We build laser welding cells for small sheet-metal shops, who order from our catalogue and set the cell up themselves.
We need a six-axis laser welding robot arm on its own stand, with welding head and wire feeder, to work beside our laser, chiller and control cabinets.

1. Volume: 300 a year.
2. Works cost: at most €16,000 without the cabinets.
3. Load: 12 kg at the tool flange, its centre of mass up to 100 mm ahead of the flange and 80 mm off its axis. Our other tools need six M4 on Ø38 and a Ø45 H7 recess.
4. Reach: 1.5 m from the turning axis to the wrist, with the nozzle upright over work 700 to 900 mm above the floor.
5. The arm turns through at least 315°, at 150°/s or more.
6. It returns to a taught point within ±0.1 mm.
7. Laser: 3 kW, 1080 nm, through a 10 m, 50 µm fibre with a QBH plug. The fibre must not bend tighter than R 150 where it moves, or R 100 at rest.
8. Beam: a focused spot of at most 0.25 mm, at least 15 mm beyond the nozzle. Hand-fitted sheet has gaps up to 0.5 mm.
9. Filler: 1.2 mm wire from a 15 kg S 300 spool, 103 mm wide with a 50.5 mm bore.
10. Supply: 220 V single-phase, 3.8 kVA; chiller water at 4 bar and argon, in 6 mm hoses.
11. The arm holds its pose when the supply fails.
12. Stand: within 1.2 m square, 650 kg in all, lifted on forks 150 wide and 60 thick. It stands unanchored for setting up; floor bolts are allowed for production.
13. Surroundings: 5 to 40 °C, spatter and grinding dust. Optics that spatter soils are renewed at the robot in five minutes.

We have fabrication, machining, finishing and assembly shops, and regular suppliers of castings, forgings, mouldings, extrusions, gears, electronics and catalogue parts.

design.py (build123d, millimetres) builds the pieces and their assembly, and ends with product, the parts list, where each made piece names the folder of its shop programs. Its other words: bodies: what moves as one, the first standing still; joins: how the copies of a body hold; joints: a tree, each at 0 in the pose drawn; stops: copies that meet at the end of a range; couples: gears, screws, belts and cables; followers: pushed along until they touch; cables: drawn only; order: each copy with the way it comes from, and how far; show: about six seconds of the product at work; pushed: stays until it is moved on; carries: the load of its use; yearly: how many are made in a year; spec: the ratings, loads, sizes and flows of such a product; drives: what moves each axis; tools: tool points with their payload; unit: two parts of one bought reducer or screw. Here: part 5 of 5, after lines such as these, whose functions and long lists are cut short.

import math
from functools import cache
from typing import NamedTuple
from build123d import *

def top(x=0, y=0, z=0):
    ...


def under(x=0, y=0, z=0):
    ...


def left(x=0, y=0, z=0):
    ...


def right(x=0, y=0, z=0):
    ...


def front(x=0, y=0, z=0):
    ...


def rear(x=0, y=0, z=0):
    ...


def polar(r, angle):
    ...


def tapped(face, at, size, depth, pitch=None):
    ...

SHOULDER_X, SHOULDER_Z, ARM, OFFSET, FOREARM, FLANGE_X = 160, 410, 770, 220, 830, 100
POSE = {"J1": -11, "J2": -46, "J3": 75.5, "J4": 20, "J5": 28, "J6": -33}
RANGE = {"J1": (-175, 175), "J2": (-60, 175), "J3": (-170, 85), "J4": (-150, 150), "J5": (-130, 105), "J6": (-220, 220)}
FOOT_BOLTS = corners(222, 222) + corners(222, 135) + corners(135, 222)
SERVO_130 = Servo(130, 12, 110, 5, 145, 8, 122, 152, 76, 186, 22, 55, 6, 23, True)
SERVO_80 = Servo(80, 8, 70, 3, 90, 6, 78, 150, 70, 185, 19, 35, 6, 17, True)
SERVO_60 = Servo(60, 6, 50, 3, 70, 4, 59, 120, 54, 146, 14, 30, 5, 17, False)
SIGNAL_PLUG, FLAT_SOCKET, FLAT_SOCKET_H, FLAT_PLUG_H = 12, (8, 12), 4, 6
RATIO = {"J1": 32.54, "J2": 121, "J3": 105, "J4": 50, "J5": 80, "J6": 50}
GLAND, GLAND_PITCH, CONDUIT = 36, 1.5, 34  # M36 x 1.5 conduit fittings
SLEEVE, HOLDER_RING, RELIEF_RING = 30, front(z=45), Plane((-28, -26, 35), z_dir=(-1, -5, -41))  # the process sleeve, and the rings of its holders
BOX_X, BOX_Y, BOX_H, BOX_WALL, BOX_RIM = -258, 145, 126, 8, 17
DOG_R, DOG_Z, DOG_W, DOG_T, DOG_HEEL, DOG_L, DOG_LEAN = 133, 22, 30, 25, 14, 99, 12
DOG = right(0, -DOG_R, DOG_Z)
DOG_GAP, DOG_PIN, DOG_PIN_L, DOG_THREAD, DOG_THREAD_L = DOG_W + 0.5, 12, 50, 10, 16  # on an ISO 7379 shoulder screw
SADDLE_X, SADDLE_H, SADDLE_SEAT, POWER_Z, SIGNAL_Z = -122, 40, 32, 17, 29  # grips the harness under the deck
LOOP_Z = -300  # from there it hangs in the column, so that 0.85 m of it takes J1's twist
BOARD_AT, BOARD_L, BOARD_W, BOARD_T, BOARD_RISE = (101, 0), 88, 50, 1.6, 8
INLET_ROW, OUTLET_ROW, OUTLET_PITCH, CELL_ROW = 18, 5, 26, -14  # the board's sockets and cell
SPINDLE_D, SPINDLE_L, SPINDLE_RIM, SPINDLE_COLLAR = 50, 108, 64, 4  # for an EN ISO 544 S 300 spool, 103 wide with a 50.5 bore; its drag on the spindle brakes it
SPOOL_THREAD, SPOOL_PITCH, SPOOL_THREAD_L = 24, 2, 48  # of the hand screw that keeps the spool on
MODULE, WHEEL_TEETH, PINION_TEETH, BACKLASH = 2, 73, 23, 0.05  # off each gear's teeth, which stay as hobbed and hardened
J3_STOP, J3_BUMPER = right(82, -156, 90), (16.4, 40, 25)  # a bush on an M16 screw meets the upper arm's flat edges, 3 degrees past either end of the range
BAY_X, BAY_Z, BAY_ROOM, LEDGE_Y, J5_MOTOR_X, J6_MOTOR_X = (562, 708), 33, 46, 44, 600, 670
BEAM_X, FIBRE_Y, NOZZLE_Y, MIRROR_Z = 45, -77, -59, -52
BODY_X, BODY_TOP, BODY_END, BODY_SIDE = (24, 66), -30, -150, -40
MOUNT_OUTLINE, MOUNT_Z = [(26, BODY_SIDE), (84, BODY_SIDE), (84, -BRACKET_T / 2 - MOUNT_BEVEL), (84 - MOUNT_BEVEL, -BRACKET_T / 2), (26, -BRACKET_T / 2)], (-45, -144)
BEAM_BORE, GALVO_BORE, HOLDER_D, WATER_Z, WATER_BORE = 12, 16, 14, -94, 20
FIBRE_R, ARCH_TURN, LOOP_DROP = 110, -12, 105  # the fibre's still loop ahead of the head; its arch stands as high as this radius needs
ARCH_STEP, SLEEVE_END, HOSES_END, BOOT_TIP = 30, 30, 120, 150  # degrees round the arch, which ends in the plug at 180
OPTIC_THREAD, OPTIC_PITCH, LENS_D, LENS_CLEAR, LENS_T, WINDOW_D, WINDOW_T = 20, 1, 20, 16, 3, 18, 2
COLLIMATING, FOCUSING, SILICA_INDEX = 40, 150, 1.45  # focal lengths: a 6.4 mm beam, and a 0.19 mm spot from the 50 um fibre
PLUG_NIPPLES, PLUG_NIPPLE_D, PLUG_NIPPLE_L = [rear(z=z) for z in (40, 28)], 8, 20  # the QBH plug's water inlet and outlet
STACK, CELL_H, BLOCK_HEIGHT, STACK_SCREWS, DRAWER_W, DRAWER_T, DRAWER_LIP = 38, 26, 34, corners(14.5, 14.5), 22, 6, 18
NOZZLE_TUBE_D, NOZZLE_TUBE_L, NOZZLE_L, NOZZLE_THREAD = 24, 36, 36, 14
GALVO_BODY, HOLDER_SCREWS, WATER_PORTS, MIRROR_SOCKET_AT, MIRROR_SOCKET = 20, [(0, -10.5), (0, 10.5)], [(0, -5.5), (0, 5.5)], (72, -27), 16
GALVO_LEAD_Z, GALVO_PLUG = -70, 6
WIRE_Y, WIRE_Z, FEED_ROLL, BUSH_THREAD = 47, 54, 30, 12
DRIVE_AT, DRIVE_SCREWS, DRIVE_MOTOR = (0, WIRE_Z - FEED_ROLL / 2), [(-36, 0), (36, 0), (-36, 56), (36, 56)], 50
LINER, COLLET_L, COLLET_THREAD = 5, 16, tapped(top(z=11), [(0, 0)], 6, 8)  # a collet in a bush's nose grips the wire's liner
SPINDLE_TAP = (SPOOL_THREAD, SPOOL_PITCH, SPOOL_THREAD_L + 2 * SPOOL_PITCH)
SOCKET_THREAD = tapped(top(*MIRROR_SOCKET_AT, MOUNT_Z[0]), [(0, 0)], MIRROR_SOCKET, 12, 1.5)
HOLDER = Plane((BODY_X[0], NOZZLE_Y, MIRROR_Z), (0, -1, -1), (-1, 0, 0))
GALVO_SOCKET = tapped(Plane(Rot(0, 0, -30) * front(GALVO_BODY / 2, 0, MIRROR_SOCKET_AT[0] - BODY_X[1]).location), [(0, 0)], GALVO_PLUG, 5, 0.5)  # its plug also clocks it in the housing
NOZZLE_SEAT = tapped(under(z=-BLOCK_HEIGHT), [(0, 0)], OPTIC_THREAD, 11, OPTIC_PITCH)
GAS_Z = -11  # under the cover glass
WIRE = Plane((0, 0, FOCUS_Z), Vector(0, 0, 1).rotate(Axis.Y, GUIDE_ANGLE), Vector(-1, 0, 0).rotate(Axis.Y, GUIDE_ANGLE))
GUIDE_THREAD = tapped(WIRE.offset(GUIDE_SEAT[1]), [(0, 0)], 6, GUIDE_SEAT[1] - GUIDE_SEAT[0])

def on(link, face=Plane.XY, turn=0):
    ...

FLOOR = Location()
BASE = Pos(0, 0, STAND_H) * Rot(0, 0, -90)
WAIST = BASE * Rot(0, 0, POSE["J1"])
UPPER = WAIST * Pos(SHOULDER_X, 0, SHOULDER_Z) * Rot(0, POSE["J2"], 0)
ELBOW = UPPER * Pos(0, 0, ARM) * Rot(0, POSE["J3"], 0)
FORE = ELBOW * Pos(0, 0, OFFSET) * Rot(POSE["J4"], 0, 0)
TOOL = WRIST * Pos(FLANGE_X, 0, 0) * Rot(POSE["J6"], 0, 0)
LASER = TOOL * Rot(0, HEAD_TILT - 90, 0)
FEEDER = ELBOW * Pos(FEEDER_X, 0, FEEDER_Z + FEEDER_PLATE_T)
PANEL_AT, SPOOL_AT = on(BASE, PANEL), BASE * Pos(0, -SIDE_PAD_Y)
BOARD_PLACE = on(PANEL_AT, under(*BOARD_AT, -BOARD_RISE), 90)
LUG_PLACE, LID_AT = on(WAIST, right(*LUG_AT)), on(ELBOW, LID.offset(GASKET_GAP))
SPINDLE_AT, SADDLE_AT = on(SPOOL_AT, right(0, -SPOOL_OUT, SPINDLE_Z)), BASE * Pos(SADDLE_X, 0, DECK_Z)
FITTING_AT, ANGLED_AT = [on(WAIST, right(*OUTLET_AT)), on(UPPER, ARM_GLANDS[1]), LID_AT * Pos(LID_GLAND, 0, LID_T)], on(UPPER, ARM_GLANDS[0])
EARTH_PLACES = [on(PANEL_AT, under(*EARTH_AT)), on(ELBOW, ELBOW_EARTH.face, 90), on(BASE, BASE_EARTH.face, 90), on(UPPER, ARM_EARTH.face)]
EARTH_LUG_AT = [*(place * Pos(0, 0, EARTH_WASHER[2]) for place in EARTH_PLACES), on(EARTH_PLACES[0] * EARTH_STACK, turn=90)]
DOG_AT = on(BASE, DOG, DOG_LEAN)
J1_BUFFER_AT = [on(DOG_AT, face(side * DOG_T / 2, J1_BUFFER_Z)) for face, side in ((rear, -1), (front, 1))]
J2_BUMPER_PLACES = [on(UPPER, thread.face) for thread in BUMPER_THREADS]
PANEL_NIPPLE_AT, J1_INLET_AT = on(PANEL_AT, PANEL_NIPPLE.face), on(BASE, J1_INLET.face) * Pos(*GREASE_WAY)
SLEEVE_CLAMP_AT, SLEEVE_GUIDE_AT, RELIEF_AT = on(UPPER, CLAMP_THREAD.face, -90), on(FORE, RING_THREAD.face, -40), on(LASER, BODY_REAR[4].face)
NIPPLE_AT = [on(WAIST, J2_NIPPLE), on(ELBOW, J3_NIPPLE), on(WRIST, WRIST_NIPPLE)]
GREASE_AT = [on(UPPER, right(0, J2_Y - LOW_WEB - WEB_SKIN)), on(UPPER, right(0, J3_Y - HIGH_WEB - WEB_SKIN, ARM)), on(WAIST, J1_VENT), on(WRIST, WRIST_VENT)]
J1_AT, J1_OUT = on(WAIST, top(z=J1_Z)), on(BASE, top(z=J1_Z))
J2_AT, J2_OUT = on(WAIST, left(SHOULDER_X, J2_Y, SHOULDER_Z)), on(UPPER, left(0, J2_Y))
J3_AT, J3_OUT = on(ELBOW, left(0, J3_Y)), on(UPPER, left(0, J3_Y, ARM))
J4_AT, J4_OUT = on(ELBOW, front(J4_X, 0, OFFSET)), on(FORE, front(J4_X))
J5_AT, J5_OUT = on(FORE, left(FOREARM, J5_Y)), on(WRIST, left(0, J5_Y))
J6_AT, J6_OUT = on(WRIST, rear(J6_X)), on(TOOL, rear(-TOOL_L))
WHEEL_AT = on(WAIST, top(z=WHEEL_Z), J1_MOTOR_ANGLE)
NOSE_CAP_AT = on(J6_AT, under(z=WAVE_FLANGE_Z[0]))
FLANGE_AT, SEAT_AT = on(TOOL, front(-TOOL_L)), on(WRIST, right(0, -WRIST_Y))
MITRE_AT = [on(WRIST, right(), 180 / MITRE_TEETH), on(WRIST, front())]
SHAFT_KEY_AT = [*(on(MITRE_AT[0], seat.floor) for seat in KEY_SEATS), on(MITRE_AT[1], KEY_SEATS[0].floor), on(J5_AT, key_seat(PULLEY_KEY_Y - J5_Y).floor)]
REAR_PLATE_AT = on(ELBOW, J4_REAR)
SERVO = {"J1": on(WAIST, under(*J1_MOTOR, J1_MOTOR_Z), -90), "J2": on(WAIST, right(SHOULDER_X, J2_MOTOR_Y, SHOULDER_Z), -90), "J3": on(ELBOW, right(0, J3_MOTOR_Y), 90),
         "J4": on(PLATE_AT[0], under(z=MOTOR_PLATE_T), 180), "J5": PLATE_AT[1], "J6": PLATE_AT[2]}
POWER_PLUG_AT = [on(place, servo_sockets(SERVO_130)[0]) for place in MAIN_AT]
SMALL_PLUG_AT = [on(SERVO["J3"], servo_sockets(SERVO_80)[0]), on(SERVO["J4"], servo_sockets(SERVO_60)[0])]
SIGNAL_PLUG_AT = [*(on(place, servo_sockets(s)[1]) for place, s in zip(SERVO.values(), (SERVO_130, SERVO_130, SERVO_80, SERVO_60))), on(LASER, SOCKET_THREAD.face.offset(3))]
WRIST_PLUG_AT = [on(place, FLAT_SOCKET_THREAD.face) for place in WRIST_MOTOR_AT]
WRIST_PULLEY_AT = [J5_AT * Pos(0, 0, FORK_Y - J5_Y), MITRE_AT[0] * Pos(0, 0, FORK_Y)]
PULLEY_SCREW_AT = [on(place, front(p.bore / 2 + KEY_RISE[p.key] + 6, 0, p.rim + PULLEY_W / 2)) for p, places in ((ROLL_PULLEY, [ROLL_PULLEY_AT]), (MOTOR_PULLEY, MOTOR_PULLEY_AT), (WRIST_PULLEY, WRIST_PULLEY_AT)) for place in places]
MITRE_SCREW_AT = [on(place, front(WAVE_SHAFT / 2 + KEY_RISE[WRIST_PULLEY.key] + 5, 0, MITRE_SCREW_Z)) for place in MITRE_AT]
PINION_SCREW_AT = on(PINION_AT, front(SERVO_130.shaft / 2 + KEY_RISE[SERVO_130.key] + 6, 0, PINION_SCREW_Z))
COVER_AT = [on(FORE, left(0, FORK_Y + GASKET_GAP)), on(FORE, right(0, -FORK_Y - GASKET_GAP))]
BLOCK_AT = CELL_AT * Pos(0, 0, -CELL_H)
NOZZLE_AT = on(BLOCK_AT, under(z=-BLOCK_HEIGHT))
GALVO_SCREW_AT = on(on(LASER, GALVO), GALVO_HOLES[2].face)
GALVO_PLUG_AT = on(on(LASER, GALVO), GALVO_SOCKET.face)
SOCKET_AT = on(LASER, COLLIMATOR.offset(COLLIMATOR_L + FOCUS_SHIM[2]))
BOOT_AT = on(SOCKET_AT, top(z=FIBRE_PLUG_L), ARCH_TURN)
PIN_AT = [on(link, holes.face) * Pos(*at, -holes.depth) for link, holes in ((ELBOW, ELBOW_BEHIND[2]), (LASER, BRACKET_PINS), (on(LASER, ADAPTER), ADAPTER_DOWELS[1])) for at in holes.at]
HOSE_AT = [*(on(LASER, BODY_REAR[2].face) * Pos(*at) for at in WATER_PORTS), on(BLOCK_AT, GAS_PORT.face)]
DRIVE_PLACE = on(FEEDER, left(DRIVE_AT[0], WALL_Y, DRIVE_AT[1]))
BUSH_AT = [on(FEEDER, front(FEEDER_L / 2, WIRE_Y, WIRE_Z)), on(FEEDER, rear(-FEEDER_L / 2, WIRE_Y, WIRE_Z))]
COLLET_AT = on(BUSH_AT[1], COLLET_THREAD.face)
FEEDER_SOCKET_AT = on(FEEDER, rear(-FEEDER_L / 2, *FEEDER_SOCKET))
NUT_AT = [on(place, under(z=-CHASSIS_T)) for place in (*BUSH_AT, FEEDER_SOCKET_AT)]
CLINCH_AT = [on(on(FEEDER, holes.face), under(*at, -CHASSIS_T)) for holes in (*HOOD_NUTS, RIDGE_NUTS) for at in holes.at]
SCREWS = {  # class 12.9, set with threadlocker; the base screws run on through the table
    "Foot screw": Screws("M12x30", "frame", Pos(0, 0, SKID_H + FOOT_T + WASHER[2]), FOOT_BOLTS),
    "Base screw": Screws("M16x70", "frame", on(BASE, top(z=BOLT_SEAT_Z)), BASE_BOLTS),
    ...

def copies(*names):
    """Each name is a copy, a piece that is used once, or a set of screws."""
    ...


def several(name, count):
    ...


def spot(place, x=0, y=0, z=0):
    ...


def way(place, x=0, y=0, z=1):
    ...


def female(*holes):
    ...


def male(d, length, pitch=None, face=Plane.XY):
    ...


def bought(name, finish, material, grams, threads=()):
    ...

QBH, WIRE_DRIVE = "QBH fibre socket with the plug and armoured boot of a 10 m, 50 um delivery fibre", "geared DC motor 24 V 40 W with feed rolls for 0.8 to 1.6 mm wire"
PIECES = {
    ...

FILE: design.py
    "Small power plug": bought("keyed power plug M17, 5 poles + PE, 630 V 20 A", "black plastic", "PA6", 45, female(tapped(under(), [(0, 0)], SERVO_80.plug, 9, 1))),
    "Signal plug": bought("keyed plug M12, 8 poles, 30 V 4 A", "black plastic", "PA6", 20, female(tapped(under(), [(0, 0)], SIGNAL_PLUG, 9, 1))),
    "Wrist plug": bought("keyed flat plug for motor, brake and encoder, 11 poles + PE, 250 V 6 A", "black plastic", "PA6", 9),

    "Standoff": bought("hexagon standoff M3 x 8, male and female", "brass", "brass", 2, male(3, 4) + female(tapped(top(z=BOARD_RISE), [(0, 0)], 3, 5.5))),
    **{f"{job} lens": bought(f"plano-convex fused silica lens 20 mm, f {focal}, coated for 1080 nm", "clear", "glass", 3) for job, focal in (("Collimating", COLLIMATING), ("Focusing", FOCUSING))},
    "Cover glass": bought("fused silica protective window 18 x 2", "clear", "glass", 1),
    "Fold mirror": bought("dielectric mirror 12 x 12 x 2, for 1080 nm", "chrome", "glass", 1),
    "Wobble mirror": bought("galvanometer with mirror and position sensor, 15 V 3 A", "steel", "steel", 90, female(GALVO_SOCKET)),
    "Mirror socket": bought("panel socket M12, 8 poles, M16 x 1.5, with lead", "nickel", "brass", 20, male(MIRROR_SOCKET, 8, SOCKET_THREAD.pitch) + male(SIGNAL_PLUG, 8, 1, top(z=11))),
    "Galvo plug": bought("keyed miniature plug M6, 8 poles, 30 V 3 A", "nickel", "brass", 3, male(GALVO_PLUG, 4, GALVO_SOCKET.pitch)),
    "Fibre socket": bought(QBH, "stainless steel", "stainless steel", 220, male(OPTIC_THREAD, 8, OPTIC_PITCH)), "Fibre boot": bought(QBH, "black rubber", "rubber", 14),
    "Hose fitting": bought("push-in fitting M5 for 6 mm hose", "nickel", "brass", 4, male(5, 4)),
    "Wire guide": bought("wire guide tip M6 with liner collet, for 1.2 mm wire", "copper", "copper", 9, male(6, 12)),
    "Clamp knob": bought("knurled thumb screw M5 x 60", "stainless steel", "stainless steel", 30, male(5, 60)),
    "Wire drive": bought(WIRE_DRIVE, "black plastic", "aluminium", 1300, female(tapped(under(), DRIVE_SCREWS, 5, 10))), "Feed roll": bought(WIRE_DRIVE, "steel", "steel", 90),
    "Feeder socket": bought("panel socket M12 with plug, 4 poles 24 V 4 A", "nickel", "brass", 35, male(BUSH_THREAD, 12, 1)),
    "Thin nut": {"bought": "ISO4035 M12x1"}, "Foot washer": {"bought": "ISO7089 M12", "finish": "blackened steel"},
    "Pinion screw": {"bought": "ISO4026 M5x6"}, "Pulley screw": {"bought": "ISO4026 M4x6"}, "Mitre screw": {"bought": "ISO4026 M4x5"}, "Galvo set screw": {"bought": "ISO4026 M4x10"},
    "Grease plug": {"bought": "ISO4026 M8x10"},  # set with thread sealant
    **{name: {"bought": f"ISO4762 {s.size}", "finish": "zinc steel" if s.body in ("flange", "forearm") else "blackened steel"} for name, s in SCREWS.items()},
}
PIECES["Window block"]["threads"] = female(NOZZLE_SEAT)
PIECES["Nozzle tube"]["threads"] = male(OPTIC_THREAD, 9, OPTIC_PITCH) + female(tapped(top(z=NOZZLE_TUBE_L), [(0, 0)], NOZZLE_THREAD, 10, OPTIC_PITCH))
PIECES["Spool spindle"]["threads"] = female(tapped(top(z=SPINDLE_L), [(0, 0)], SPOOL_THREAD, SPINDLE_TAP[2], SPOOL_PITCH))
PIECES["Spool keeper"]["threads"] = male(SPOOL_THREAD, SPOOL_THREAD_L, SPOOL_PITCH)
PIECES["Wire bush"]["threads"] = male(BUSH_THREAD, 11, 1)
PIECES["Nozzle"]["threads"] = male(NOZZLE_THREAD, 8, OPTIC_PITCH)

MEMBERS = {
    "frame": ["Base"],
    "stop dog": ["Stop dog", *several("J1 buffer", 2)],
    "waist": ["Waist", "J1 case", "Wheel bearing outer", "J1 seal", "Eyebolt", "Harness clamp", "Lug plate", "Conduit clamp", "J2 case", "Conduit fitting-1", "J1 case ring", "J2 case ring",
              "Grease nipple-1", "Grease plug-3", *several("Signal plug", 2),
              *(copy for name in ("Main motor", "Main brake", "Main encoder", "Main motor ring", "Power plug") for copy in several(name, 2))],
    "J1 input": ["J1 centre gear", "J1 wheel", "Wheel bearing inner"],
    "J1 rotor": ["Main rotor-1", "J1 pinion", "Pinion screw"],
    "upper arm": ["Upper arm", "J2 output", "Main output ring-2", "J3 output", "J3 output ring", *several("Grease plug", 2), "Angled fitting", "Conduit fitting-2",
                  *several("J2 bumper", 2), "Earth lock washer-4", "Earth lug-4", "Sleeve clamp"],
    "J2 rotor": ["Main rotor-2", "J2 input gear"],
    "elbow": ["Elbow", "J3 case", "J3 motor", "J3 brake", "J3 encoder", "J3 motor ring", "J3 case ring", "J3 bumper", "Earth lock washer-2", "Earth lug-2", "Lid gasket",
              "Junction lid", "Harness splitter", "Conduit fitting-3", "Lock nut", "Grease nipple-2", "J4 case", "J4 seal", "J4 belt", "Rear plate",
              "Roll tube", "J4 motor", "J4 brake", "J4 encoder", "Motor plate-1", *several("Small power plug", 2), "Signal plug-3", "Signal plug-4",
              *several("Clinch nut", len(CLINCH_AT)), "Feeder plate", "Feeder chassis", "Feeder wall", "Wire drive", *several("Wire bush", 2),
              "Feeder socket", *several("Thin nut", 3), "Left hood", "Right hood", "Ridge strip", "Liner collet", "Belt hatch", *several("Small dowel", 2)],
    "J3 rotor": ["J3 rotor", "J3 input gear"],
    "feed roll": ["Feed roll"],
    "forearm": ["Forearm", "J4 output", "Motor plate-2", "Motor plate-3", "J5 belt", "J6 belt", "J5 case", "Wrist bearing outer", "Sleeve guide",
                *(copy for name in ("Wrist motor", "Wrist brake", "Wrist encoder", "Wrist plug", "Cover gasket", "Forearm cover") for copy in several(name, 2))],
    "J4 input": ["J4 wave generator", "Roll pulley", "Pulley screw-1"],
    "J4 rotor": ["J4 rotor", "Motor pulley-1", "Pulley screw-2"],
    "wrist": ["Wrist", "J5 output", "Bearing seat", "Wrist bearing inner", *several("Shaft bearing outer", 2), "J6 case", "Nose cap", "Grease nipple-3", "Grease plug-4", "Cross shaft seal"],
    "J5 input": ["J5 wave generator", "Wrist pulley-1", "Pulley screw-5", "Shaft key-4"],
    "J5 rotor": ["Wrist rotor-1", "Motor pulley-2", "Pulley screw-3"],
    "flange": ["Tool flange", "J6 output", "Head adapter", "Head bracket", "Head mount", "Clamp knob", "Mirror socket", "Signal plug-5", "Head body", "Collimating lens", "Focusing lens",
               *several("Lens ring", 2), "Cover glass ring", "Collimator tube", "Fibre socket",
               "Fibre boot", "Wobble mirror", "Galvo housing", "Galvo set screw", "Galvo cap", "Water cap", "Water cap ring", "Mirror holder", "Fold mirror", "Lens cell", "Window block", "Window drawer", "Cover glass",
               "Nozzle tube", "Nozzle", "Guide arm", "Wire guide", *several("Hose fitting", 3), *several("Small dowel", 5)[2:], *several("Mount dowel", 2), "Mirror dowel", "Focus shim", "Galvo plug", "Strain relief"],
    "J6 input": ["J6 wave generator", "Mitre gear-2", "Mitre shim-2", "Mitre screw-2", "Shaft key-3"],
    "cross shaft": ["Cross shaft", "Mitre gear-1", "Mitre shim-1", "Mitre screw-1", *several("Shaft key", 2), *several("Shaft bearing inner", 2), "Wrist pulley-2", "Pulley screw-6"],
    "J6 rotor": ["Wrist rotor-2", "Motor pulley-3", "Pulley screw-4"],
}


def hinge(name, body, moves, place):
    joint = {"name": name, "type": "hinge", "on": body, "moves": moves, "at": spot(place), "axis": way(place)}
    return {**joint, "range": [end - POSE[name] for end in RANGE[name]]} if name in RANGE else joint


def drive(joint, by, rated, peak, speed):
    return {"joint": joint, "by": copies(*by), "rated": rated, "peak": peak, "speed": speed, "brake": True}


def put(names, place, travel):
    """Comes in against the place's Z; with a negative travel, from the other side."""
    return {"put": copies(*([names] if isinstance(names, str) else names)), "from": way(place, z=math.copysign(1, travel)), "travel": abs(travel)}


def each(name, places, travel, first=1):
    return [put(f"{name}-{first + k}", place, travel) for k, place in enumerate(places)]


def start(*names):
    return {"put": copies(*names)}


def screw_in(*names):
    return [put(name, SCREWS[name].face, int(SCREWS[name].size.split("x")[1]) + 2) for name in names]


def screw_round(name, rise):
    """Screws that come in sideways under an overhang, and then down their axis."""
    s = SCREWS[name]
    return [{"put": [f"{name}-{k + 1}"], "path": [[rise * v for v in way(s.face)], [200 * v for v in way(s.face, *at, 0)]]} for k, at in enumerate(s.at)]


def group(name, steps, place, travel):
    return [{"group": name, "steps": steps}, put(f"@{name}", place, travel)]


def motor(prefix, k=1):
    return start(*(f"{prefix} {part}-{k}" for part in ("motor", "rotor", "brake", "encoder")))


def belt_motor(axis, prefix, k, n):
    return [motor(prefix, k), put(f"Motor plate-{n + 1}", SERVO[axis], 35), *screw_in(f"{axis} motor screw"), put(f"Motor pulley-{n + 1}", SERVO[axis], 20), put(f"Pulley screw-{n + 2}", PULLEY_SCREW_AT[n + 1], 15)]


def wound(name):
    """The belts are endless, and slip over their pulleys while the motor plate is slack"""
    return {"put": copies(name), "in_place": "wound"}


UP = FLOOR
SKID_STEPS = [start("Wide tube-1"), *(put(tube, UP, 100) for tube in (*several("Narrow tube", 3), "Wide tube-2")), put("Skid plate", UP, 30)]
PEDESTAL_STEPS = [start("Foot plate"), put("Column", UP, 30), put(several("Gusset", 4), UP, 340), put("Table", UP, 30), put(["Dowel", "Diamond pin"], UP, 22)]
J1_STEPS = [
    start("Waist"), put("Grease plug-3", UP, 350),
    *group("J1 gearing", [start("J1 case", "J1 carrier", "J1 centre gear"), put("J1 case ring", UP, 40),
                          *group("wheel", [start("J1 wheel"), put(["Wheel bearing inner", "Wheel bearing outer"], UP, 15)], UP, 10), *screw_in("J1 wheel screw"),
                          put("Main output ring-1", UP, -10)], UP, -100), *screw_in("J1 case screw"),
    *group("base", [start("Base"), *group("dog", [start("Stop dog"), *each("J1 buffer", J1_BUFFER_AT, 10)], UP, 150), put("Dog screw", on(BASE, DOG), DOG_PIN_L + 30), put("Hose fitting-4", UP, -50),
                    put("Earth lock washer-3", PANEL_AT, 90), put("Earth lug-3", PANEL_AT, 90), *screw_in("Base earth screw")], UP, -110),
    *screw_in("J1 carrier screw"), *group("guide tube", [start("Guide tube"), put("Guide tube ring", UP, 150)], UP, -200), *screw_in("Guide tube screw"), put("J1 seal", UP, 20),
    put("Harness saddle", UP, -50), *screw_in("Saddle screw"), put("Harness clamp", UP, 20), *screw_in("Harness clamp screw"),
    *group("J1 servo", [motor("Main"), put("Main motor ring-1", SERVO["J1"], 60), put("J1 pinion", SERVO["J1"], 50), put("Pinion screw", PINION_SCREW_AT, 10),
                        put("Power plug-1", POWER_PLUG_AT[0], 10), put("Signal plug-1", SIGNAL_PLUG_AT[0], 10)], UP, 300), *screw_in("J1 motor screw")]
J2_STEPS = [
    *group("J2 gearing", [start("J2 case", "J2 output"), put("J2 case ring", J2_AT, 40)], J2_AT, -60), *screw_in("J2 case screw"), put("Main output ring-2", J2_AT, -10),
    *group("J2 servo", [motor("Main", 2), put("Main motor ring-2", SERVO["J2"], 60), put("J2 input gear", SERVO["J2"], 50), *screw_in("J2 gear screw"),
                        put("Power plug-2", POWER_PLUG_AT[1], 10), put("Signal plug-2", SIGNAL_PLUG_AT[1], 10)], SERVO["J2"], -220), *screw_in("J2 motor screw"),
    put("Upper arm", J2_AT, -40), *screw_in("J2 output screw"), *each("J2 bumper", J2_BUMPER_PLACES, 12),
    put("Earth lock washer-4", J2_AT, 60), put("Earth lug-4", J2_AT, 60), *screw_in("Arm earth screw")]
WRIST_STEPS = [
    start("Forearm"), put("Wrist", on(FORE, front()), 120), put(["J5 case", "J5 output", "J5 wave generator"], J5_AT, 40), *screw_in("J5 case screw", "J5 output screw"),
    put(["Wrist bearing inner", "Wrist bearing outer"], SEAT_AT, 20),
    *group("bearing seat", [start("Bearing seat"), put("Cross shaft seal", SEAT_AT, 15),
                            *group("cross shaft", [start("Cross shaft"), put(["Shaft bearing inner-1", "Shaft bearing outer-1"], SEAT_AT, 50)], SEAT_AT, -50),
                            put(["Shaft bearing inner-2", "Shaft bearing outer-2"], SEAT_AT, 30), put("Mitre shim-1", SEAT_AT, -20), *each("Shaft key", SHAFT_KEY_AT[:2], 5),
                            put("Mitre gear-1", SEAT_AT, -20), put("Mitre screw-1", MITRE_SCREW_AT[0], 10)], SEAT_AT, 50), *screw_in("Bearing seat screw"),
    *group("J6 gearing", [start("J6 case", "J6 output", "J6 wave generator"), put("Mitre shim-2", J6_AT, 20), put("Shaft key-3", SHAFT_KEY_AT[2], 5),
                          put("Mitre gear-2", J6_AT, 20), put("Mitre screw-2", MITRE_SCREW_AT[1], 10)], J6_AT, -50),
    put("Nose cap", NOSE_CAP_AT, 30), *screw_in("J6 case screw"),
    put("Tool flange", FLANGE_AT, 10), *screw_in("Flange screw"), put("Grease plug-4", GREASE_AT[3], 12), put("Shaft key-4", SHAFT_KEY_AT[3], 5),
    *(step for n, axis in enumerate(("J5", "J6")) for step in (
        put(f"Wrist pulley-{n + 1}", WRIST_PULLEY_AT[n], 20), put(f"Pulley screw-{n + 5}", PULLEY_SCREW_AT[n + 4], 15),
        *group(f"{axis} servo", belt_motor(axis, "Wrist", n + 1, n + 1), SERVO[axis], 120), wound(f"{axis} belt"), *screw_in(f"{axis} plate screw"))),
    *each("Wrist plug", WRIST_PLUG_AT, 20), *screw_in("J5 plug screw", "J6 plug screw")]
ELBOW_STEPS = [
    start("Elbow"), *group("J3 gearing", [start("J3 case", "J3 output"), put("J3 case ring", J3_AT, 40)], J3_AT, -60), *screw_in("J3 case screw"), put("J3 output ring", J3_AT, -10),
    put("J3 bumper", on(ELBOW, J3_STOP), 15), *screw_in("J3 stop screw"),
    put(["J4 case", "J4 output", "J4 wave generator"], J4_AT, 100), *screw_in("J4 case screw"), put("J4 seal", J4_AT, 15), put("Roll pulley", J4_AT, -25), put("Pulley screw-1", PULLEY_SCREW_AT[0], 60), wound("J4 belt"),
    *each("Small dowel", PIN_AT[:2], 10), put("Rear plate", REAR_PLATE_AT, 25), *screw_in("Rear plate screw"),
    *group("J4 servo", belt_motor("J4", "J4", 1, 0), REAR_PLATE_AT, 35), *screw_in("J4 plate screw"), put("Belt hatch", REAR_PLATE_AT, 10), *screw_in("Hatch screw", "Blanking screw"),
    put("Roll tube", REAR_PLATE_AT, 115), *screw_in("Roll tube screw"),
    *group("J3 servo", [motor("J3"), put("J3 motor ring", SERVO["J3"], 40), put("J3 input gear", SERVO["J3"], 30), *screw_in("J3 gear screw")], SERVO["J3"], -150), *screw_in("J3 motor screw"),
    *each("Small power plug", SMALL_PLUG_AT, 10), *(put(f"Signal plug-{k + 1}", SIGNAL_PLUG_AT[k], 10) for k in (2, 3))]
CLOSING_STEPS = [
    *(step for n in range(2) for step in (put(f"Cover gasket-{n + 1}", COVER_AT[n], 25), put(f"Forearm cover-{n + 1}", COVER_AT[n], 25))), *screw_in("Left cover screw", "Right cover screw"),
    put("Harness splitter", LID_AT, 65), put("Earth lock washer-2", LID_AT, 55), put("Earth lug-2", LID_AT, 55), *screw_in("Elbow earth screw"), put("Lid gasket", LID_AT, 10),
    *group("lid", [start("Junction lid"), put("Conduit fitting-3", LID_AT, 12), put("Lock nut", LID_AT, -8)], LID_AT, 15), *screw_in("Lid screw"),
    *each("Conduit fitting", FITTING_AT[:2], 12), put("Angled fitting", ANGLED_AT, 12),
    put("Sleeve clamp", SLEEVE_CLAMP_AT, 12), put("Sleeve guide", SLEEVE_GUIDE_AT, 12), *each("Grease nipple", NIPPLE_AT, 8), put(several("Grease plug", 2), GREASE_AT[0], 15), put("Eyebolt", UP, 22),
    *group("lug", [start("Lug plate"), put("Conduit clamp", LUG_PLACE, -10), *screw_in("Clamp screw")], LUG_PLACE, 50), *screw_in("Lug screw"),
    *group("panel", [start("Connector panel"), put(["Power connector", "Signal connector", "Panel nipple"], PANEL_AT, 20), *screw_in("Power connector screw", "Signal connector screw", "Earth screw"),
                     *(put(name, EARTH_PLACES[0], 14) for name in ("Earth lock washer", "Earth lug", "Earth lug-5", "Earth nut")),
                     put(several("Standoff", 4), BOARD_PLACE, 6), put("Battery board", BOARD_PLACE, 10), *screw_in("Board screw")], PANEL_AT, 30), *screw_in("Panel screw"),
    put(several("Locating block", 2), on(BASE, left()), 10), *screw_in("Block screw")]
CLINCH_STEPS = [{"put": [f"Clinch nut-{k + 1}"], "path": [[8 * v for v in way(place)], [130 * v for v in way(FEEDER)]]} if k < 4 else put(f"Clinch nut-{k + 1}", place, 5) for k, place in enumerate(CLINCH_AT)]
FEEDER_STEPS = [
    put("Feeder plate", FEEDER, 10),
    *group("feeder", [start("Feeder chassis"), *CLINCH_STEPS[:4],
                      *(step for k, (name, place) in enumerate(zip((*several("Wire bush", 2), "Feeder socket"), (*BUSH_AT, FEEDER_SOCKET_AT)))
                        for step in (put(name, place, 32), put(f"Thin nut-{k + 1}", NUT_AT[k], 30)))], FEEDER, 10), *screw_in("Feeder screw"), put("Liner collet", COLLET_AT, 8),
    *group("wire drive", [start("Feeder wall"), *CLINCH_STEPS[4:], put(["Wire drive", "Feed roll"], DRIVE_PLACE, 70), *screw_in("Wire drive screw")], FEEDER, 140), *screw_in("Feeder wall screw"),
    put(["Left hood", "Right hood"], FEEDER, 135), *screw_in("Left hood screw", "Right hood screw"), put("Ridge strip", FEEDER, 10), *screw_in("Ridge screw")]
AHEAD, BEHIND = on(LASER, front()), on(LASER, rear())
HEAD_STEPS = [
    start("Head body"), *group("collimator", [start("Collimator tube"), put("Collimating lens", LASER, -10), put("Lens ring-1", LASER, -10)], LASER, 10),
    *screw_in("Collimator screw"), put("Focus shim", LASER, 10), put(["Fibre socket", "Fibre boot"], LASER, 10),
    put("Wobble mirror", AHEAD, 30), put("Galvo housing", AHEAD, 32), put("Galvo cap", AHEAD, 10), *screw_in("Galvo screw"), put("Galvo plug", GALVO_PLUG_AT, 16), put("Galvo set screw", GALVO_SCREW_AT, 12),
    *group("water cap", [start("Water cap"), put("Water cap ring", BEHIND, 6)], AHEAD, 10), *screw_in("Water cap screw"),
    put("Mirror dowel", BEHIND, 8), *group("fold mirror", [start("Mirror holder"), put("Fold mirror", on(on(LASER, HOLDER), front()), 10)], BEHIND, 30), *screw_in("Mirror screw"),
    *group("focusing stack", [start("Window block"), put("Lens cell", LASER, 10), put("Focusing lens", LASER, 10), put("Lens ring-2", LASER, 10)], LASER, -10), *screw_in("Stack screw"),
    *group("drawer", [start("Window drawer"), put("Cover glass", LASER, 10), put("Cover glass ring", LASER, 10)], AHEAD, 35), *screw_in("Drawer screw"),
    put("Nozzle tube", NOZZLE_AT, 12), put("Nozzle", NOZZLE_AT, 12), *each("Hose fitting", HOSE_AT, 6), put("Strain relief", RELIEF_AT, 12),
    *group("wire guide", [start("Guide arm"), put("Wire guide", on(BLOCK_AT, WIRE), 55)], BEHIND, 10), *screw_in("Guide arm screw")]


# ---------------------------------------------------------------- Cables and hoses
LINKS = {"frame": BASE, "waist": WAIST, "upper arm": UPPER, "elbow": ELBOW, "forearm": FORE, "flange": LASER}


def cable(d, finish, *legs, radius=0):
    """Each leg is a body and corner points in its link. The corners are rounded as widely as their neighbours allow."""
    bodies, points = zip(*((body, (LINKS[body] * Pos(*point)).position) for body, *row in legs for point in row))
    runs = [b - a for a, b in zip(points, points[1:])]
    turns = [0, *(math.tan(math.radians(a.get_angle(b)) / 2) for a, b in zip(runs, runs[1:])), 0]
    stations = [(bodies[0], points[0], runs[0])]
    for k in range(1, len(runs)):
        leg = turns[k] * min(radius or 15 * d, *(runs[i].length / (turns[i] + turns[i + 1] + 1e-9) for i in (k - 1, k)))
        stations += [(bodies[k], points[k] + run.normalized() * side * leg, run) for side, run in ((-1, runs[k - 1]), (1, runs[k]))]
    stations.append((bodies[-1], points[-1], runs[-1]))
    stations = [s for s, after in zip(stations, stations[1:]) if (s[1] - after[1]).length > d] + stations[-1:]
    return {"d": d, "finish": finish, "through": [[body, [round(v, 1) for v in at], [round(v, 3) for v in run.normalized()]] for body, at, run in stations]}


def along(link, place, *heights):
    return [tuple(spot(link.inverse() * place, z=z)) for z in heights]


def lead(link, plug, thread, length):
    """Where a cable heads for a plug, and where it enters it."""
    return along(link, plug, 2 * thread + 4 + length, 2 * thread + 4)


def in_loop(u, v, y=0):
    """A point of the head's loop, from the middle of its arch."""
    return tuple(spot(LASER.inverse() * BOOT_AT, FIBRE_R + u, y, v))


def arch(first, last, inside=0, y=0):
    """The ends and corners of the fibre's arch between two angles, or of a lane inside and beside it."""
    r, half = FIBRE_R - inside, ARCH_STEP / 2
    between = [polar(r / math.cos(math.radians(half)), angle + half) for angle in range(first, last, ARCH_STEP)]
    return [in_loop(u, v, y) for u, v in (polar(r, first), *between, polar(r, last))]


def to_plug(k, length):
    return along(LASER, on(SOCKET_AT, PLUG_NIPPLES[k]), PLUG_NIPPLE_L + length, PLUG_NIPPLE_L)


def to_head(k, corner):
    u, v = WATER_PORTS[k]
    return [(x, FIBRE_Y + u, WATER_Z - v) for x in (corner, 11)]


def power_riser(y):
    return "frame", (-246, y - 50, 55), (-228, y - 50, 55), (-192, y - 26, 20), *((x, y, POWER_Z) for x in (-152, SADDLE_X + 10, -73)), (-73, y, LOOP_Z), (6, y, LOOP_Z), (6, y, 70)


def encoder_riser(y):
    return ("frame", *((x, BOARD_AT[0] + OUTLET_ROW, BOX_H / 2 + OUTLET_PITCH * y / 10) for x in (-240, -208)), (-208, 44 + 1.4 * y, SIGNAL_Z), *((x, y, SIGNAL_Z) for x in (-154, SADDLE_X - 10, SADDLE_X + 10, -61)),
            (-61, y, LOOP_Z + 13), (-9, y, LOOP_Z + 13), (-9, y, 70))


def lug_lead(link, k, length):
    """Where an earth wire heads for a lug, and its end in the crimp."""
    return along(link, on(EARTH_LUG_AT[k], left(0, 20, 2.8)), length, 0)


def branch(u, v):
    return "elbow", (120 + u, -136.5, 191 + v), (120 + u, -108, 191 + v)


def wrist_lead(u, v, y, z, *end):
    return (*branch(u, v), (120 + u, y, OFFSET + z), (170, y, OFFSET + z)), ("forearm", (380, y, z), *end)


def j5_lead(side):
    return [(x, y, 6 * side) for x, y in ((540, -6), (565, -24), (565, -62), (J5_MOTOR_X - 12, -62))]


def j6_lead(side):
    return [(x, y, z * side) for x, y, z in ((556, 0, 38), (630, -20, 38), (705, -20, 38), (705, 15, 6), (705, 62, 6), (J6_MOTOR_X + 12, 62, 6))]


POWER, SIGNAL, DUCT, EARTH = "black rubber", "#d8b820 plastic", "black plastic", "#58a838 plastic"
# Supply: the controller takes 220 V, 3.8 kVA, and stands in a cabinet of its own, as does the laser with its chiller.
#   Motor rails: its six drives, 0 to 220 V three-phase, by the power connector (16 A a pole; J1 and J2 take two poles a phase).
#     J1, J2: 10 A, 25 A peak, 4 x 2.5 mm2.  J3: 5 A, 15 A peak, 4 x 1.5.  J4: 2.8 A, 8.4 A peak, 4 x 0.75.  J5, J6: 1.6 A, 4.8 A peak, 4 x 0.5. All cores are thin-walled ETFE.
#   Brake rail: 24 V, 3.5 A from its six brake relays, by two more cores in each motor's cable. The fourth core is earth, from the earth screw;
#     it earths waist and forearm through their motors' flanges. Base, upper arm and elbow have earth screws of their own. Wrist and head carry no mains.
#   Encoder rail: 5 V, 1 A and a serial pair from each drive, by the signal connector. The battery board adds 3.6 V, which keeps the turn counts.
#   J3 to J6 share one power and one encoder trunk as far as the splitter in the elbow's junction box.
#   Stop buttons on controller, pendant and laser open a two-channel relay: it drops the drives' contactor and the brake rail, and inhibits the laser.
#   Process rails, from the laser cabinet, in the grey sleeve: 24 V 2.5 A to the wire feeder's socket, and the wobble mirror's coil (+-15 V, 3 A peak)
#     and position sensor by the mirror socket. The mirror's servo amplifier is in that cabinet, whose panel sets the wobble's width and rate.
CABLES = [
    cable(20, POWER, ("frame", (-366, -59, 55), (-440, -59, 55), (-440, -20, -200), (-370, 130, -350), (-430, 240, -350), (-540, 170, -350))),  # from the controller
    cable(12, POWER, ("frame", (-334, 52, 55), (-380, 52, 55), (-380, 90, -200), (-400, 170, -354), (-340, 255, -330), (-380, 250, -190), (-460, 190, -220), (-470, 190, -354), (-540, 220, -354))),
    cable(9, SIGNAL, ("frame", (-248, 52, 55), (-190, 52, 55), *((x, BOARD_AT[0] + INLET_ROW, BOX_H / 2) for x in (-190, -240)))),  # signal connector to battery board
    cable(4, EARTH, ("frame", (-246, -20, 55), (-226, -20, 55), (-226, 14, 85), (-254.5, 14, 85), (-254.5, 14, 45))),  # earth
    cable(4, EARTH, ("frame", *lug_lead(BASE, 4, 18)[::-1], (-212, -20, 22), (-200, -70, 70), *lug_lead(BASE, 2, 26))),  # panel to base
    cable(6, "white plastic", ("frame", *along(BASE, PANEL_NIPPLE_AT, -10, -34), (-190, 52, 17), (-100, 46, 16), *along(BASE, J1_INLET_AT, 40, 15, 7))),  # J1's grease
    cable(8, POWER, power_riser(-12), ("waist", (4, -11, 205), *lead(WAIST, POWER_PLUG_AT[0], SERVO_130.plug, 22))),  # J1
    cable(5, SIGNAL, encoder_riser(-10), ("waist", (-10, -8, 200), (-8, 10, 250), *lead(WAIST, SIGNAL_PLUG_AT[0], SIGNAL_PLUG, 30))),
    cable(8, POWER, power_riser(10), ("waist", (8, 9, 225), (8, -12, 295), (128, -12, 295), *lead(WAIST, POWER_PLUG_AT[1], SERVO_130.plug, 34))),  # J2
    cable(5, SIGNAL, encoder_riser(10), ("waist", (-6, 12, 205), (25, 14, 255), (50, 0, 284), (120, 0, 284), (135, 70, 284), *lead(WAIST, SIGNAL_PLUG_AT[1], SIGNAL_PLUG, 40))),
    cable(12, POWER, power_riser(-1), ("waist", (6, -1, 244), (-70, 12, 244), (-125, 13, 212), (-186, 13, 212), (-186, -56, 212))),  # trunks, through the tub
    cable(9, SIGNAL, encoder_riser(0), ("waist", (-8, 0, 234), (-80, 26, 230), (-130, 8, 225), (-186, 8, 225), (-186, -56, 225))),
    cable(CONDUIT, DUCT, ("waist", (-186, -58, 218), (-186, -184, 218), (-45, -184, 243), (15, -184, 243), (162, -184, 243)), ("upper arm", (0, -247, -70), (0, -247, 184))),
    *(cable(d, finish, ("upper arm", (x, -222, 222), (x, -162, 222), (x, -162, 648), (x, -233, 648))) for d, finish, x in ((12, POWER, -5), (9, SIGNAL, 7))),  # in the upper arm
    cable(4, EARTH, ("upper arm", *lug_lead(UPPER, 3, 26)[::-1], (-30, -180, 560), (-30, -165, 645), (1, -180, 657), (1, -233, 657))),  # its earth, which goes on with the trunks
    cable(CONDUIT, DUCT, ("upper arm", (0, -235, 648), (0, -285, 648), (15, -450, 850)), ("elbow", (120, -330, 191), (120, -222, 191))),  # 470 long, for all of J3
    *(cable(d, finish, ("elbow", (120 + u, -220, z), (120 + u, -170, z))) for d, finish, u, z in ((12, POWER, -5, 191), (9, SIGNAL, 7, 191), (4, EARTH, 1, 200))),
    cable(4, EARTH, ("elbow", (137, -164, 191), (165, -170, 191), (185, -150.5, 191), (205, -150.5, 191))),  # the trunk's earth core
    cable(7, POWER, (*branch(-8, -13), (60, -20, 140), *lead(ELBOW, SMALL_PLUG_AT[0], SERVO_80.plug, 45))),  # J3
    cable(5, SIGNAL, (*branch(3, -15), (62, -10, 128), (10, 40, 128), *lead(ELBOW, SIGNAL_PLUG_AT[2], SIGNAL_PLUG, 45))),
    cable(6, POWER, (*branch(-8, 0), *lead(ELBOW, SMALL_PLUG_AT[1], SERVO_60.plug, 32))),  # J4
    cable(5, SIGNAL, (*branch(-16, 2), *lead(ELBOW, SIGNAL_PLUG_AT[3], SIGNAL_PLUG, 40))),
    cable(6, POWER, *wrist_lead(12, -5, -4, -4, (480, -4, -4), *j5_lead(-1))),  # J5
    cable(5, SIGNAL, *wrist_lead(12, 6, -4, 4, (480, -4, 4), *j5_lead(1))),
    cable(6, POWER, *wrist_lead(3, 4, 4, -4, (490, 8, -8), *j6_lead(-1))),  # J6
    cable(5, SIGNAL, *wrist_lead(1, 14, 4, 4, (490, 8, 8), *j6_lead(1))),

    # The process sleeve is clamped to the upper arm and to the head. J1 and J2 draw on the bight that lies loose on the skid, and on its run to the cabinet.
    # The fibre in it needs a bend radius of 150 where it moves, as far as the strain relief, and of 100 in the still loop from there to its plug.
    cable(SLEEVE, "#77787a fabric", ("frame", (-520, -330, -345), (-520, 15, -345), (-158, 146, -283), (-310, -200, 20)), ("waist", (-130, -250, 330)),
          ("upper arm", (-150, -203, 230), *along(UPPER, on(SLEEVE_CLAMP_AT, HOLDER_RING), -80, -16, 16, 110), (-175, -245, 905)),
          ("elbow", (-175, -210, 195), (8, -22, 232), (82, 153, 193), (316, 119, 297), *along(ELBOW, on(SLEEVE_GUIDE_AT, HOLDER_RING), -155)),
          ("forearm", *along(FORE, on(SLEEVE_GUIDE_AT, HOLDER_RING), 0, 245)),
          ("flange", *along(LASER, on(RELIEF_AT, RELIEF_RING), -95, -16, 16), in_loop(FIBRE_R, -LOOP_DROP), *arch(0, SLEEVE_END))),
    cable(7, "#e8c860 plastic", ("flange", *arch(SLEEVE_END, BOOT_TIP)), radius=FIBRE_R),  # fibre; the hoses and the mirror's cable are taped to it over the arch
    cable(6, "#9a4ca8 plastic", ("flange", *arch(SLEEVE_END, HOSES_END, 0, -8), (-6, -98, 128), *to_plug(0, 22))),  # cooling water: through the fibre's plug, on to the head, and back
    cable(6, "#9a4ca8 plastic", ("flange", *to_plug(1, 32)[::-1], *to_head(0, -7))),
    cable(6, "#5a50b0 plastic", ("flange", *arch(SLEEVE_END, HOSES_END, 7, -3), (-6, -88, 116), (-14, -74, 20), *to_head(1, -14))),
    cable(6, "#2868d0 plastic", ("flange", *arch(SLEEVE_END, HOSES_END, 6, -10), (30, -100, 135), (10, -118, 70), (-26, -80, -20), *((x, NOZZLE_Y, BODY_END - CELL_H + GAS_Z) for x in (-26, 14)))),  # shielding gas
    cable(5, POWER, ("flange", *arch(SLEEVE_END, HOSES_END, 4, 8), (62, -58, 140), (MIRROR_SOCKET_AT[0], -30, 50), *lead(LASER, SIGNAL_PLUG_AT[4], SIGNAL_PLUG, 25))),  # wobble mirror
    cable(3, POWER, ("flange", (*MIRROR_SOCKET_AT, MOUNT_Z[0] - 8), (*MIRROR_SOCKET_AT, GALVO_LEAD_Z), *(tuple(spot(LASER.inverse() * GALVO_PLUG_AT, z=z)) for z in (26, 16)))),
    cable(6, POWER, ("elbow", (-35, -65, 223), (15, -50, 290), (30, -35, 378), (69, -35, 378))),  # feeder
    cable(4, POWER, ("elbow", (119, -35, 378), (150, -35, 378), (150, -30, 347), (174, -30, 347))),
    cable(LINER, "white plastic", ("elbow", *along(ELBOW, COLLET_AT, 4, COLLET_L, 60), (-150, -80, 350), (-175, -210, 195), (-55, -87, 219)), radius=100),  # wire liner, into the sleeve and out of it
    cable(LINER, "white plastic", ("flange", (-125, -85, -50), (-62, -100, -85), *along(LASER, on(BLOCK_AT, GUIDE_THREAD.face), 80, 14, 6)), radius=100),
]

product = {
    "name": "Six-axis laser welding robot",
    "yearly": 300,
    "pieces": PIECES,
    "bodies": {body: copies(*names, *(name for name, s in SCREWS.items() if s.body == body)) for body, names in MEMBERS.items()},
    "joins": [  # the stand is MAG welded
        *([tube, "Skid plate-1", "weld"] for tube in several("Wide tube", 2) + several("Narrow tube", 3)),
        *([piece, plate, "weld"] for piece in ["Column-1", *several("Gusset", 4)] for plate in ("Foot plate-1", "Table-1")), *([gusset, "Column-1", "weld"] for gusset in several("Gusset", 4)),
        ["Wheel bearing inner-1", "J1 wheel-1", "press"], ["Wrist bearing outer-1", "Forearm-1", "press"],
        *([ring_, "Cross shaft-1", "press"] for ring_ in several("Shaft bearing inner", 2)), ["Shaft bearing outer-1", "Bearing seat-1", "press"], ["Cross shaft seal-1", "Bearing seat-1", "press"],
        *([pin, seat, "press"] for pin, seat in zip(several("Small dowel", len(PIN_AT)), copies("Elbow", "Elbow", "Head bracket", "Head bracket", "Head adapter"))),
        *([pin, "Head mount-1", "press"] for pin in several("Mount dowel", 2)), ["Mirror dowel-1", "Head body-1", "press"],
        *([pin, "Table-1", "press"] for pin in copies("Dowel", "Diamond pin")), *([nut, "Feeder chassis-1" if k < 4 else "Feeder wall-1", "press"] for k, nut in enumerate(several("Clinch nut", len(CLINCH_AT)))),
        ["J1 seal-1", "Waist-1", "press"], ["J4 seal-1", "Elbow-1", "press"], ["Harness splitter-1", "Elbow-1", "snap"], ["Fold mirror-1", "Mirror holder-1", "glue"]],
    "joints": [
        hinge("J1", "frame", "waist", J1_AT), hinge("J2", "waist", "upper arm", J2_AT), hinge("J3", "upper arm", "elbow", J3_AT),
        hinge("J4", "elbow", "forearm", J4_AT), hinge("J5", "forearm", "wrist", J5_AT), hinge("J6", "wrist", "flange", FLANGE_AT),
        hinge("J1 input", "waist", "J1 input", WHEEL_AT), hinge("J4 input", "elbow", "J4 input", J4_AT), hinge("J5 input", "forearm", "J5 input", J5_AT), hinge("J6 input", "wrist", "J6 input", MITRE_AT[1]),
        hinge("cross shaft", "wrist", "cross shaft", SEAT_AT), hinge("wire feed", "elbow", "feed roll", DRIVE_PLACE),
        *(hinge(f"{axis} rotor", body, f"{axis} rotor", SERVO[axis]) for axis, body in zip(SERVO, ("waist", "waist", "elbow", "elbow", "forearm", "forearm"))),
        {**hinge("stop dog", "frame", "stop dog", DOG_AT), "range": [-2 * DOG_LEAN, 0]}],
    "stops": [{"joint": "stop dog", "at": at, "between": [buffer, "Base-1"]} for at, buffer in zip((0, -2 * DOG_LEAN), several("J1 buffer", 2))],
    "followers": [{"joint": "stop dog", "between": ["Stop dog-1", "Waist-1"], "pushed": True}],
    "couples": [
        {"follows": "J1 input", "drive": "J1", "ratio": -RATIO["J1"], "between": ["J1 centre gear-1", "J1 carrier-1"], "unit": True},
        {"follows": "J1 rotor", "drive": "J1 input", "ratio": WHEEL_TEETH / PINION_TEETH, "between": ["J1 pinion-1", "J1 wheel-1"]},
        {"follows": "J2 rotor", "drive": "J2", "ratio": -RATIO["J2"], "between": ["J2 input gear-1", "J2 output-1"], "unit": True},
        {"follows": "J3 rotor", "drive": "J3", "ratio": RATIO["J3"], "between": ["J3 input gear-1", "J3 output-1"], "unit": True},
        *({"follows": f"{axis} input", "drive": axis, "ratio": -RATIO[axis], "between": copies(f"{axis} wave generator", f"{axis} output"), "unit": True} for axis in ("J4", "J5", "J6")),
        {"follows": "J4 rotor", "drive": "J4 input", "between": ["Motor pulley-1", "Roll pulley-1"], "belt": "J4 belt-1"},
        {"follows": "J5 rotor", "drive": "J5 input", "between": ["Motor pulley-2", "Wrist pulley-1"], "belt": "J5 belt-1"},
        {"follows": "cross shaft", "drive": "J6 input", "ratio": -1, "between": ["Mitre gear-1", "Mitre gear-2"]},
        {"follows": "J6 rotor", "drive": "cross shaft", "between": ["Motor pulley-3", "Wrist pulley-2"], "belt": "J6 belt-1"}],
    "drives": [  # the lesser of what the motor gives through its gearing and what the reducer bears
        drive("J1", ["Main motor-1", "Main rotor-1"], 490, 1225, 172), drive("J2", ["Main motor-2", "Main rotor-2"], 920, 2400, 139), drive("J3", ["J3 motor", "J3 rotor"], 284, 850, 259),
        drive("J4", ["J4 motor", "J4 rotor"], 51, 127, 294), drive("J5", ["Wrist motor-1", "Wrist rotor-1"], 29, 56, 294), {**drive("J6", ["Wrist motor-2", "Wrist rotor-2"], 21, 44, 427), "with": "J5"},
        {"joint": "wire feed", "by": ["Wire drive-1", "Feed roll-1"], "rated": 2.5, "peak": 5, "speed": 400}],
    "tools": [{"on": "Tool flange-1", "at": spot(TOOL), "payload_kg": 12}],
    "cables": CABLES,
    "order": [
        *SKID_STEPS, *group("pedestal", PEDESTAL_STEPS, UP, 20), put(several("Foot washer", len(FOOT_BOLTS)), UP, 10), *screw_in("Foot screw"),
        *group("arm", [*J1_STEPS, *J2_STEPS, *group("elbow", ELBOW_STEPS, J3_AT, 100), *screw_in("J3 output screw"), *group("forearm", WRIST_STEPS, J4_AT, 20), *screw_round("Forearm screw", 24), *CLOSING_STEPS], UP, 30),
        *screw_round("Base screw", 84),
        *group("spool holder", [start("Spool bracket"), put("Spool spindle", on(BASE, right()), 10), *screw_in("Spindle screw")], on(BASE, right()), 20), *screw_in("Spool bracket screw"),
        put("Spool keeper", SPINDLE_AT, SPOOL_THREAD_L + 2),
        *FEEDER_STEPS,
        *group("head bracket", [start("Head adapter"), put("Small dowel-5", PIN_AT[4], 12), *group("pinned bracket", [start("Head bracket"), *each("Small dowel", PIN_AT[2:4], 12, 3)], FLANGE_AT, 10),
                                *screw_in("Head bracket screw")], FLANGE_AT, 10), *screw_in("Adapter screw"),
        *group("mount", [start("Head mount"), put(several("Mount dowel", 2), on(LASER, right()), 40), put("Mirror socket", LASER, 10), put("Signal plug-5", LASER, 10)], on(LASER, right()), 60),
        *group("head", HEAD_STEPS, on(LASER, right()), 60), *screw_in("Mount screw"), put("Clamp knob", on(LASER, left()), 62)],
    "show": [
        {"move": {"J1": -8, "J2": 63, "J3": -48, "J4": -35, "J5": -18, "J6": 33}, "seconds": 1.4},
        {"move": {"J2": 68, "J3": -45, "J4": -20, "J5": -25}, "seconds": 0.4},
        {"move": {"J1": 6.5, "J2": 63, "J3": -39, "J5": -26.5, "wire feed": -300}, "seconds": 0.7, "steady": True},
        {"move": {"J1": 21, "wire feed": -600}, "seconds": 0.7, "steady": True},
        {"move": {"J1": 35, "J2": 68, "J3": -45, "J5": -25, "wire feed": -900}, "seconds": 0.7, "steady": True},
        {"move": {"J1": 55, "J2": 40, "J3": -60, "J4": -150, "J5": -50, "J6": 60}, "seconds": 1.3},  # J4 rolls the way that unwinds the sleeve
        {"move": {"J1": 0, "J2": 0, "J3": 0, "J4": 0, "J5": 0, "J6": 0}, "seconds": 1.3}],
    "carries": [{"on": ["Feeder plate-1"], "newtons": 150}, {"on": ["Spool spindle-1"], "newtons": 160}],  # the feeder pad's rating, and a full spool
    # The skid stands by its weight with the arm stretched and loaded. For full speed its wide tubes are bolted to four floor studs.
    "spec": {"grams": 200000 + 340000 + 8000,
             "volts": 220, "watts": 3800, "mates": [["Tool flange-1", "PCD 38"]],
             "flows": [{"of": "water", "bar": 4, "in": spot(HOSE_AT[0], z=2), "out": spot(HOSE_AT[1], z=2), "bore": 2},
                       {"of": "argon", "bar": 0.1, "in": spot(HOSE_AT[2], z=2), "out": spot(NOZZLE_AT, z=NOZZLE_TUBE_L + NOZZLE_L - 3), "bore": 2}]},
}
